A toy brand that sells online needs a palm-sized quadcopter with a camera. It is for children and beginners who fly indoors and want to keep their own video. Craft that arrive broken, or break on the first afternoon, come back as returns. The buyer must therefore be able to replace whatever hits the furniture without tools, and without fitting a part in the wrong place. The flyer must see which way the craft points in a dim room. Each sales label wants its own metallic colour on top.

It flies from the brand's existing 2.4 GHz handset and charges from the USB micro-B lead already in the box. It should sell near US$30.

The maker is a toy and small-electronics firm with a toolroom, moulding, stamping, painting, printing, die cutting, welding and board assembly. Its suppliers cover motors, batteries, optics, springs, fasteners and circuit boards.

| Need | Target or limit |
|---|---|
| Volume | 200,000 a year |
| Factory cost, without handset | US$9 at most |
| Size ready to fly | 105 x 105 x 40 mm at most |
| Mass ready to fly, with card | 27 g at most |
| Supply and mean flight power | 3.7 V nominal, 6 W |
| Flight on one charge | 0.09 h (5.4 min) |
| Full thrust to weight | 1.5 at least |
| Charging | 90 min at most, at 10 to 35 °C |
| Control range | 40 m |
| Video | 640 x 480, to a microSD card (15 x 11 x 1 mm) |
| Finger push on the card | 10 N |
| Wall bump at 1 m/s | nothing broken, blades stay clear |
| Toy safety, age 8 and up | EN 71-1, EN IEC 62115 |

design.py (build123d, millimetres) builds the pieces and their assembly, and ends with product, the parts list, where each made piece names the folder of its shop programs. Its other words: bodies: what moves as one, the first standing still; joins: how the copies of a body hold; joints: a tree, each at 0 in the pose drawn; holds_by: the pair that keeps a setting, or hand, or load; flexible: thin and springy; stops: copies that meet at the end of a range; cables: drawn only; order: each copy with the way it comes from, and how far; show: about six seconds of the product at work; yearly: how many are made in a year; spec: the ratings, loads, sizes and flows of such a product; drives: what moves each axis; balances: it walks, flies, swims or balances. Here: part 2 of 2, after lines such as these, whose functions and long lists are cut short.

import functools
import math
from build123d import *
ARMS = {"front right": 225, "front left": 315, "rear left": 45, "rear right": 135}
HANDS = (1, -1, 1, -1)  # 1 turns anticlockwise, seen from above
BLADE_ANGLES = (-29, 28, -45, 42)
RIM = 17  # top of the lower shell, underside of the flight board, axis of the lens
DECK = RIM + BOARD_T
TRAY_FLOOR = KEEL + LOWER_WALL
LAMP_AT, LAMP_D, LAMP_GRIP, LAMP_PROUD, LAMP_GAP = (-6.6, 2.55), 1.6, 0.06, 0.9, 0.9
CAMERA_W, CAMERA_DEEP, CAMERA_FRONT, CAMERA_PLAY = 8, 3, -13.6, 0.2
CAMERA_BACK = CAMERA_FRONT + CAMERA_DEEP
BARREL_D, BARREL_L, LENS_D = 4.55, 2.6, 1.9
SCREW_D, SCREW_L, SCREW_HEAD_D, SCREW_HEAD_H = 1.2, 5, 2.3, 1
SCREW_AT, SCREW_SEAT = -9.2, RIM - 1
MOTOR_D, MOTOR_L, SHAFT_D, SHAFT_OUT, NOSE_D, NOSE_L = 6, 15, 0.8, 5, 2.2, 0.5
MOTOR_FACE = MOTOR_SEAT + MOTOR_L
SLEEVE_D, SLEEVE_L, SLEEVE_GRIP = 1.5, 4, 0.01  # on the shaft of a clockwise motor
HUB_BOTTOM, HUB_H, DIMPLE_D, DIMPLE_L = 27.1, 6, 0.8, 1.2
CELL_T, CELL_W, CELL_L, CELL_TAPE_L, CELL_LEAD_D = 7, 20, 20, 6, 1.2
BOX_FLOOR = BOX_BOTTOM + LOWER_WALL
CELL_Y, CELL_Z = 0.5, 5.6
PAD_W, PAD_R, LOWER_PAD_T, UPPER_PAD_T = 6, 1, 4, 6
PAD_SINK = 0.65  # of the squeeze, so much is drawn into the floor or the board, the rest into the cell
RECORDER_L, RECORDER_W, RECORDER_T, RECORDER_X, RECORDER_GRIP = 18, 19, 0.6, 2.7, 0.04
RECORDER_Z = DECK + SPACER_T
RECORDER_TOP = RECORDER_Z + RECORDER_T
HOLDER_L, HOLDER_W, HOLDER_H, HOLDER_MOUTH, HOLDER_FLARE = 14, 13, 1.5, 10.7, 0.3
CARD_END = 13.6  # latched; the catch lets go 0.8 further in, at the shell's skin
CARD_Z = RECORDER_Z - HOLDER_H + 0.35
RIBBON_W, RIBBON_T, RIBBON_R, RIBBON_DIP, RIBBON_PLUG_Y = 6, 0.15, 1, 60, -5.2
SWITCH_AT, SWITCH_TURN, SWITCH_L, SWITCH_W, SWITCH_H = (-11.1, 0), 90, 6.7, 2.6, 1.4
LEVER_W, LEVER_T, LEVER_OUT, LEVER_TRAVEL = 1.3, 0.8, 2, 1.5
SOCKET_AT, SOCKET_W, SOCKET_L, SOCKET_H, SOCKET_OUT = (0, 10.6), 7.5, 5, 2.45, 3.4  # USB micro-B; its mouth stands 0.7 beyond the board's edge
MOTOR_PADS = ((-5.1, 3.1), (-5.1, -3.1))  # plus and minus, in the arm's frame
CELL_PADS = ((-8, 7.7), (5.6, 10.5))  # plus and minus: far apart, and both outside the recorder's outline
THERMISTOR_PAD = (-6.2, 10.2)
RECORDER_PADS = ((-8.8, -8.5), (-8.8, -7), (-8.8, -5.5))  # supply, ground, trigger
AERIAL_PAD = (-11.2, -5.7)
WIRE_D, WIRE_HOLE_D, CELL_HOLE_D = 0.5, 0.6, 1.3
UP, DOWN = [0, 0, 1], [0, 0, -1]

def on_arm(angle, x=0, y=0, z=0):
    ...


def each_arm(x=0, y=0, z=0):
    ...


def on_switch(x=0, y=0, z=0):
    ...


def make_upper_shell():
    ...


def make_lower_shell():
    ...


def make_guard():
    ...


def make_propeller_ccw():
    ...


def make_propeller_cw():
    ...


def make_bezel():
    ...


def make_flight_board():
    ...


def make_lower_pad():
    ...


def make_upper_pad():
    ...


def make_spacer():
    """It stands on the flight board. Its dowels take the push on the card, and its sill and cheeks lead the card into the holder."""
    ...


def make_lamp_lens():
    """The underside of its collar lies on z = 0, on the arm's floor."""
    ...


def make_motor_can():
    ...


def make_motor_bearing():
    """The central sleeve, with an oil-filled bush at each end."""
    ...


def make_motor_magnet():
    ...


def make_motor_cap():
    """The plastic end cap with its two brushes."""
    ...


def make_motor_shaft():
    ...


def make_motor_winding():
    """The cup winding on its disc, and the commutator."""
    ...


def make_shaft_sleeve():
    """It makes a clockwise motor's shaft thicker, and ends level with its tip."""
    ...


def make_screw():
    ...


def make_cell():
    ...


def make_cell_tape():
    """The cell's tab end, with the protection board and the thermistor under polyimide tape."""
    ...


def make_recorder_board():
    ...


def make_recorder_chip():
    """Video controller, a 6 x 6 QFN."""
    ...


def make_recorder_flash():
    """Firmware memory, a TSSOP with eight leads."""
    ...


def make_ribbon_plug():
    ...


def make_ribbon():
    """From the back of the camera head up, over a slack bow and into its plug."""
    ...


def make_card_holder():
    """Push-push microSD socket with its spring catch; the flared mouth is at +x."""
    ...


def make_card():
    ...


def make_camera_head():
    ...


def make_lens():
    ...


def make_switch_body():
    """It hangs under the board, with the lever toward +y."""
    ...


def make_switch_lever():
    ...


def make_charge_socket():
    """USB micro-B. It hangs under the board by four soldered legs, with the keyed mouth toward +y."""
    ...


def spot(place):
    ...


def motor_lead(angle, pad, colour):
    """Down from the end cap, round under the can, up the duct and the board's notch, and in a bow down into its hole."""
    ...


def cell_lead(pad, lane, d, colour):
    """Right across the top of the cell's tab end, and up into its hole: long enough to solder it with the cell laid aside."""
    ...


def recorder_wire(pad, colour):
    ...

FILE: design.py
if __name__ == "__main__":
    guard, ccw, cw, screw, lamp_lens = make_guard(), make_propeller_ccw(), make_propeller_cw(), make_screw(), make_lamp_lens()
    can, bearing, magnet, cap = make_motor_can(), make_motor_bearing(), make_motor_magnet(), make_motor_cap()
    shaft, winding, sleeve = make_motor_shaft(), make_motor_winding(), make_shaft_sleeve()
    motors = each_arm(z=MOTOR_FACE)
    hubs = [Pos(place.position) * Rot(0, 0, angle) for place, angle in zip(each_arm(z=HUB_BOTTOM), BLADE_ANGLES)]
    camera = Pos(0, CAMERA_FRONT, RIM) * Rot(90, 0, 0)
    assembly = Compound(children=[
        Location() * make_lower_shell(),  # Lower shell-1
        Location() * make_upper_shell(),  # Upper shell-1
        Pos(0, 0, RIM) * make_flight_board(),  # Flight board-1
        *[place * guard for place in each_arm()],  # Guard
        *[place * ccw for place in hubs[::2]],  # Propeller CCW
        *[place * cw for place in hubs[1::2]],  # Propeller CW
        *[place * can for place in motors],  # Motor can
        *[place * bearing for place in motors],  # Motor bearing
        *[place * magnet for place in motors],  # Motor magnet
        *[place * cap for place in motors],  # Motor cap
        *[place * shaft for place in motors],  # Motor shaft
        *[place * winding for place in motors],  # Motor winding
        *[place * sleeve for place in motors[1::2]],  # Shaft sleeve
        *[place * Rot(180, 0, 0) * screw for place in each_arm(SCREW_AT, 0, SCREW_SEAT)],  # Screw
        Pos(0, CELL_Y, CELL_Z) * make_cell(),  # Cell-1
        Pos(0, CELL_Y, CELL_Z) * make_cell_tape(),  # Cell tape-1
        Pos(0, 0, BOX_FLOOR - PAD_SINK) * make_lower_pad(),  # Lower pad-1
        Pos(0, 0, RIM + PAD_SINK - UPPER_PAD_T) * make_upper_pad(),  # Upper pad-1
        on_switch(z=RIM) * make_switch_body(),  # Switch body-1
        on_switch(-LEVER_TRAVEL / 2, z=RIM) * make_switch_lever(),  # Switch lever-1
        Pos(*SOCKET_AT, RIM) * make_charge_socket(),  # Charge socket-1
        *[place * lamp_lens for place in each_arm(*LAMP_AT, TRAY_FLOOR)],  # Lamp lens
        Pos(0, 0, DECK) * make_spacer(),  # Spacer-1
        Pos(RECORDER_X, 0, RECORDER_Z) * make_recorder_board(),  # Recorder board-1
        Pos(RECORDER_X - 2, 1, RECORDER_TOP) * make_recorder_chip(),  # Recorder chip-1
        Pos(RECORDER_X + 5, 1, RECORDER_TOP) * make_recorder_flash(),  # Recorder flash-1
        Pos(HOLDER_MOUTH, 0, RECORDER_Z) * make_card_holder(),  # Card holder-1
        Pos(0, RIBBON_PLUG_Y, RECORDER_TOP) * make_ribbon_plug(),  # Ribbon plug-1
        Pos(0, CAMERA_BACK, RIM) * make_ribbon(),  # Ribbon-1
        camera * make_camera_head(),  # Camera head-1
        camera * Pos(0, 0, BARREL_L) * make_lens(),  # Lens-1
        camera * make_bezel(),  # Bezel-1
        Pos(CARD_END, 0, CARD_Z) * make_card(),  # Card-1
    ])

MOTOR = "brushed coreless quadcopter motor 0615, shaft 0.8, fast winding, N35 magnet, 3.7 V 0.8 A, 62000 rpm unloaded"
CELL = "lithium polymer pouch cell 702020, 3.7 V, 150 mAh, 35 C steady, 70 C burst, with 12 A protection board, 10k thermistor and AWG 24 leads"
RECORDER = "camera recorder module 640 x 480, 3 to 5 V 0.4 W, microSD socket, 8 x 8 head on a ribbon"
SWITCH = "slide switch SPDT MSK-12C02, 2 mm handle, 1.5 mm travel with detent, 12 V 0.3 A, right angle"
PROPELLERS = ("Propeller CCW-1", "Propeller CW-1", "Propeller CCW-2", "Propeller CW-2")
FOUR = (1, 2, 3, 4)
SLEEVES = {1: [], 2: ["Shaft sleeve-1"], 3: [], 4: ["Shaft sleeve-2"]}  # on the clockwise motors


def put_motor(k):
    """A clockwise motor comes with the sleeve already on its shaft."""
    motor = [f"Motor {part}-{k}" for part in ("can", "bearing", "magnet", "cap", "shaft", "winding")]
    if not SLEEVES[k]:
        return [{"put": motor, "from": UP, "travel": 20}]
    return [{"group": f"motor{k}", "steps": [{"put": motor}, {"put": SLEEVES[k], "from": UP, "travel": 6}]},
            {"put": [f"@motor{k}"], "from": UP, "travel": 20}]


def rotors_turn(degrees, seconds, tilt=(0, 0, 0, 0)):
    return {"move": {name: degrees + more for name, more in zip(ARMS, tilt)}, "seconds": seconds, "steady": True}


product = {
    "name": "Palm-sized camera quadcopter",
    "yearly": 200000,
    "pieces": {
        "Upper shell": {"folder": "upper_shell", "material": "ABS", "finish": "#4a4a4d paint"},
        # The usual ABS moulds no thinner than 0.9, and would weigh 1 g more
        "Lower shell": {"folder": "lower_shell", "material": "PP", "finish": "#c4141f plastic"},
        "Guard": {"folder": "guard", "material": "PP", "finish": "black plastic"},
        # The blades are 0.6 thick on average; PP moulds no thinner than 0.7 and ABS than 0.9
        "Propeller CCW": {"folder": "propeller_ccw", "material": "PA6", "finish": "#2c2c30 plastic"},
        "Propeller CW": {"folder": "propeller_cw", "material": "PA6", "finish": "#2c2c30 plastic"},
        "Bezel": {"folder": "bezel", "material": "ABS", "finish": "black plastic"},
        "Flight board": {"folder": "flight_board", "material": "FR4", "finish": "#1f5c3c plastic"},
        "Lower pad": {"folder": "lower_pad", "material": "foam", "finish": "black foam"},
        "Upper pad": {"folder": "upper_pad", "material": "foam", "finish": "black foam"},
        "Spacer": {"folder": "spacer", "material": "ABS", "finish": "black plastic"},
        "Lamp lens": {"folder": "lamp_lens", "material": "PS", "finish": "clear"},
        "Motor can": {"bought": MOTOR, "material": "steel, nickel plated", "finish": "nickel", "grams": 0.65},
        "Motor bearing": {"bought": MOTOR, "material": "sintered bronze", "finish": "brass", "grams": 0.1},
        "Motor magnet": {"bought": MOTOR, "material": "neodymium magnet", "finish": "steel", "grams": 0.68},
        "Motor cap": {"bought": MOTOR, "material": "PBT", "finish": "black plastic", "grams": 0.04},
        "Motor shaft": {"bought": MOTOR, "material": "stainless steel", "finish": "steel", "grams": 0.07},
        "Motor winding": {"bought": MOTOR, "material": "copper", "finish": "copper", "grams": 0.18},
        "Shaft sleeve": {"bought": f"brass sleeve {SLEEVE_D} x {SLEEVE_L} for a {SHAFT_D} shaft, pressed on by the motor's maker", "material": "brass", "finish": "brass", "grams": 0.04},
        "Screw": {"bought": f"TAPPING {SCREW_D}x{SCREW_L}"},
        "Cell": {"bought": CELL, "material": "foil pouch, lithium polymer", "finish": "silver foil", "grams": 3.5},
        "Cell tape": {"bought": CELL, "material": "circuit board under polyimide tape", "finish": "#c8871e plastic", "grams": 0.8},
        "Switch body": {"bought": SWITCH, "material": "steel", "finish": "nickel", "grams": 0.07},
        "Switch lever": {"bought": SWITCH, "material": "PA6", "finish": "black plastic", "grams": 0.01},
        "Charge socket": {"bought": "USB micro-B socket with four through-hole legs, 1.8 A, 10000 matings", "material": "stainless steel", "finish": "nickel", "grams": 0.2},
        "Recorder board": {"bought": RECORDER, "material": "FR4", "finish": "#1c3f7a plastic", "grams": 0.45},
        "Recorder chip": {"bought": RECORDER, "material": "epoxy", "finish": "black plastic", "grams": 0.08},
        "Recorder flash": {"bought": RECORDER, "material": "epoxy", "finish": "black plastic", "grams": 0.03},
        "Card holder": {"bought": RECORDER, "material": "stainless steel", "finish": "steel", "grams": 0.35},
        "Ribbon plug": {"bought": RECORDER, "material": "PA6", "finish": "white plastic", "grams": 0.04},
        "Ribbon": {"bought": RECORDER, "material": "polyimide", "finish": "#b9701c plastic", "grams": 0.01, "flexible": True},
        "Camera head": {"bought": RECORDER, "material": "PC", "finish": "black plastic", "grams": 0.25},
        "Lens": {"bought": RECORDER, "material": "acrylic", "finish": "#1c2238 plastic", "grams": 0.01},
        "Card": {"bought": "microSD card 2 GB", "material": "epoxy", "finish": "black plastic", "grams": 0.25},
    },
    "bodies": {
        "frame": ["Lower shell-1"],
        **{f"{name} rotor": [f"Motor shaft-{k}", f"Motor winding-{k}", *SLEEVES[k], prop] for name, k, prop in zip(ARMS, FOUR, PROPELLERS)},
        "lever": ["Switch lever-1"],
    },
    "joins": [
        *[[f"Motor can-{k}", shell, "press"] for k in FOUR for shell in ("Lower shell-1", "Upper shell-1")],  # on crush ribs
        *[[sleeve, f"Motor shaft-{k}", "press"] for k in FOUR for sleeve in SLEEVES[k]],
        *[[prop, (SLEEVES[k] or [f"Motor shaft-{k}"])[0], "press"] for k, prop in zip(FOUR, PROPELLERS)],  # on three flats
        *[[f"Guard-{k}", "Lower shell-1", join] for k in FOUR for join in ("press", "snap")],  # the clip on the pod, the hook on the latch
        ["Upper shell-1", "Lower shell-1", "snap"],
        ["Switch body-1", "Flight board-1", "solder"],
        ["Charge socket-1", "Flight board-1", "solder"],
        *[[pad, "Cell-1", "glue"] for pad in ("Lower pad-1", "Upper pad-1")],  # the pads are self-adhesive
        ["Upper pad-1", "Flight board-1", "glue"],
        ["Cell tape-1", "Cell-1", "glue"],  # taped on by the cell's maker
        *[["Spacer-1", board, "press"] for board in ("Flight board-1", "Recorder board-1")],  # two dowels in each
        ["Camera head-1", "Upper shell-1", "press"],  # on crush ribs and in the saddles; the screws draw it down on the lower shell's ribs
        *[[f"Lamp lens-{k}", "Lower shell-1", "press"] for k in FOUR],
        ["Bezel-1", "Camera head-1", "press"],
        ["Card-1", "Card holder-1", "snap"],  # the socket's spring catch drops into the card's notch
    ],
    "joints": [
        *[{"name": name, "type": "hinge", "on": "frame", "moves": f"{name} rotor", "at": spot(on_arm(angle, z=MOTOR_FACE)), "axis": [0, 0, hand]}
          for (name, angle), hand in zip(ARMS.items(), HANDS)],
        {"name": "power", "type": "slide", "on": "frame", "moves": "lever", "at": [*SWITCH_AT, RIM - SWITCH_H / 2], "axis": [0, 1, 0],
         "range": [0, LEVER_TRAVEL], "holds_by": ["Switch lever-1", "Switch body-1"]},
    ],
    "stops": [{"joint": "power", "at": end, "between": ["Switch lever-1", "Switch body-1"]} for end in (0, LEVER_TRAVEL)],
    # Direct drive, 0.57 mN m/A and 0.92 ohm: 0.26 mN m at 54,800 rpm and 0.575 A. The motor's own stall torque is 2.29 mN m;
    # behind the cell's 0.2 ohm, its MOSFET and its shunt it takes 3.1 A and gives 1.7 mN m.
    # At 24 g a propeller takes 0.22 mN m (0.46 A, 27,000 rpm) in hover; a burst of full throttle takes 0.42 mN m (0.8 A, 36,700 rpm) and lifts 11 g.
    "drives": [{"joint": name, "by": [f"Motor can-{k}", f"Motor shaft-{k}"], "rated": 0.00026, "peak": 0.0017, "speed": 54800 * 6, "brake": False}
               for name, k in zip(ARMS, FOUR)],
    "balances": True,
    # Rails: VBAT, 3.7 V from the cell on J1: 1.3 A in hover and 3.5 A at full throttle, of the cell's steady 5.25 A.
    #        With all four motors at rest and full on, the cell's own resistance holds the sum to 8.3 A (9.4 A fully charged):
    #        under its burst rating of 10.5 A and its protection's 12 A. Board and leads are sized for that.
    #        VUSB, 5 V from the socket J2: U5 charges the cell at 0.13 A (0.9 C), between 4 and 44 C by its thermistor on J5; lamp D9 is lit until it is full,
    #        and U1 won't arm meanwhile.
    #        VSW, VBAT behind the switch SW1, for the boost converter U6: 0.2 A in flight, 0.3 A in the deepest sag.
    #        +3V6 from U6, held while the cell sags to 1.8 V: 0.15 A, for the recorder and the regulator U4. +3V0 from U4, 40 mA, for U1, U2, U3 and the lamps.
    # Motors M1 to M4, not through SW1: two leads, between VBAT and the 5.7 A MOSFETs Q1 to Q4, with flywheel diodes D1 to D4.
    # Sensors: the six-axis U2 on the controller U1's I2C; a divider on VSW reads the cell; the shunts R15 to R18 give each motor's current to U1's ADC.
    #          Radio U3 on SPI, with a 31 mm aerial on J4.
    # Recorder: three wires on J3 (+3V6, ground, trigger) and the ribbon to its head.
    # Stop: SW1 cuts the controller, and the gate pull-downs then hold all four motors off. U1 also stops all four when one draws
    #       over 1.5 A for 0.1 s (a blocked rotor; its winding warms by under 20 K). There are no brakes or encoders.
    "cables": [
        *[motor_lead(angle, pad, colour) for angle, hand in zip(ARMS.values(), HANDS)
          for pad, colour in zip(MOTOR_PADS, ("white", "black") if hand > 0 else ("red", "blue"))],
        cell_lead(CELL_PADS[0], 6, CELL_LEAD_D, "red"),
        cell_lead(CELL_PADS[1], 9.6, CELL_LEAD_D, "black"),
        cell_lead(THERMISTOR_PAD, 7.8, WIRE_D, "yellow"),
        *[recorder_wire(pad, colour) for pad, colour in zip(RECORDER_PADS, ("red", "black", "yellow"))],
        {"d": WIRE_D, "finish": "white plastic", "through": [
            ["frame", [*AERIAL_PAD, DECK], UP], ["frame", [*AERIAL_PAD, RECORDER_Z], UP], ["frame", [-9.8, -2, 23.6], [0.4, 1, 0]],
            ["frame", [-2, 5, 24.2], [1, 0.2, 0]], ["frame", [9.5, 5.5, 23.6], [1, 0, 0]]]},
    ],
    "order": [
        {"put": ["Lower shell-1"]},
        {"put": [f"Lamp lens-{k}" for k in FOUR], "from": UP, "travel": 12},
        {"group": "board", "steps": [
            {"put": ["Flight board-1"]},
            {"put": ["Switch body-1", "Switch lever-1"], "from": DOWN, "travel": 6},
            {"put": ["Charge socket-1"], "from": DOWN, "travel": 6},
            {"put": ["Spacer-1"], "from": UP, "travel": 6},
            {"put": ["Upper pad-1"], "from": DOWN, "travel": 6},
            # the aerial and the cell's leads are soldered to the loose board, one at a time; then the cell is stuck on its pad
            {"put": ["Cell-1", "Cell tape-1"], "from": DOWN, "travel": 10},
            {"put": ["Lower pad-1"], "from": DOWN, "travel": 6}]},
        {"put": ["@board"], "from": UP, "travel": 25},
        # each motor goes down through the board with its leads folded up along the can; they stand out of the notch and are soldered from above
        *[step for k in FOUR for step in put_motor(k)],
        {"group": "camera", "steps": [
            {"put": ["Recorder board-1", "Recorder chip-1", "Recorder flash-1", "Card holder-1", "Ribbon plug-1", "Ribbon-1", "Camera head-1", "Lens-1"]},
            {"put": ["Bezel-1"], "from": [0, -1, 0], "travel": 8}]},
        {"put": ["@camera"], "from": UP, "travel": 22},  # the recorder's wires are soldered from above, beside it
        {"put": ["Upper shell-1"], "from": UP, "travel": 20},
        {"put": [f"Screw-{k}" for k in FOUR], "from": DOWN, "travel": 24},
        {"put": list(PROPELLERS), "from": UP, "travel": 10},
        {"put": [f"Guard-{k}" for k in FOUR], "from": DOWN, "travel": 38},
        {"put": ["Card-1"], "from": [1, 0, 0], "travel": 20},
    ],
    "show": [
        {"move": {"power": LEVER_TRAVEL}, "seconds": 0.5},
        {"light": True, "seconds": 0.4},
        rotors_turn(360, 1.2),  # idle
        rotors_turn(1800, 1.6),  # climb
        rotors_turn(2880, 1.3, (-180, -180, 180, 180)),  # forward: the rear pair runs faster
        rotors_turn(3960, 1.3, (0, -360, 360, 0)),  # yaw: one diagonal runs faster
    ],
    "spec": {"grams": 21, "volts": 3.7, "watts": 6, "run_hours": 0.09},
}
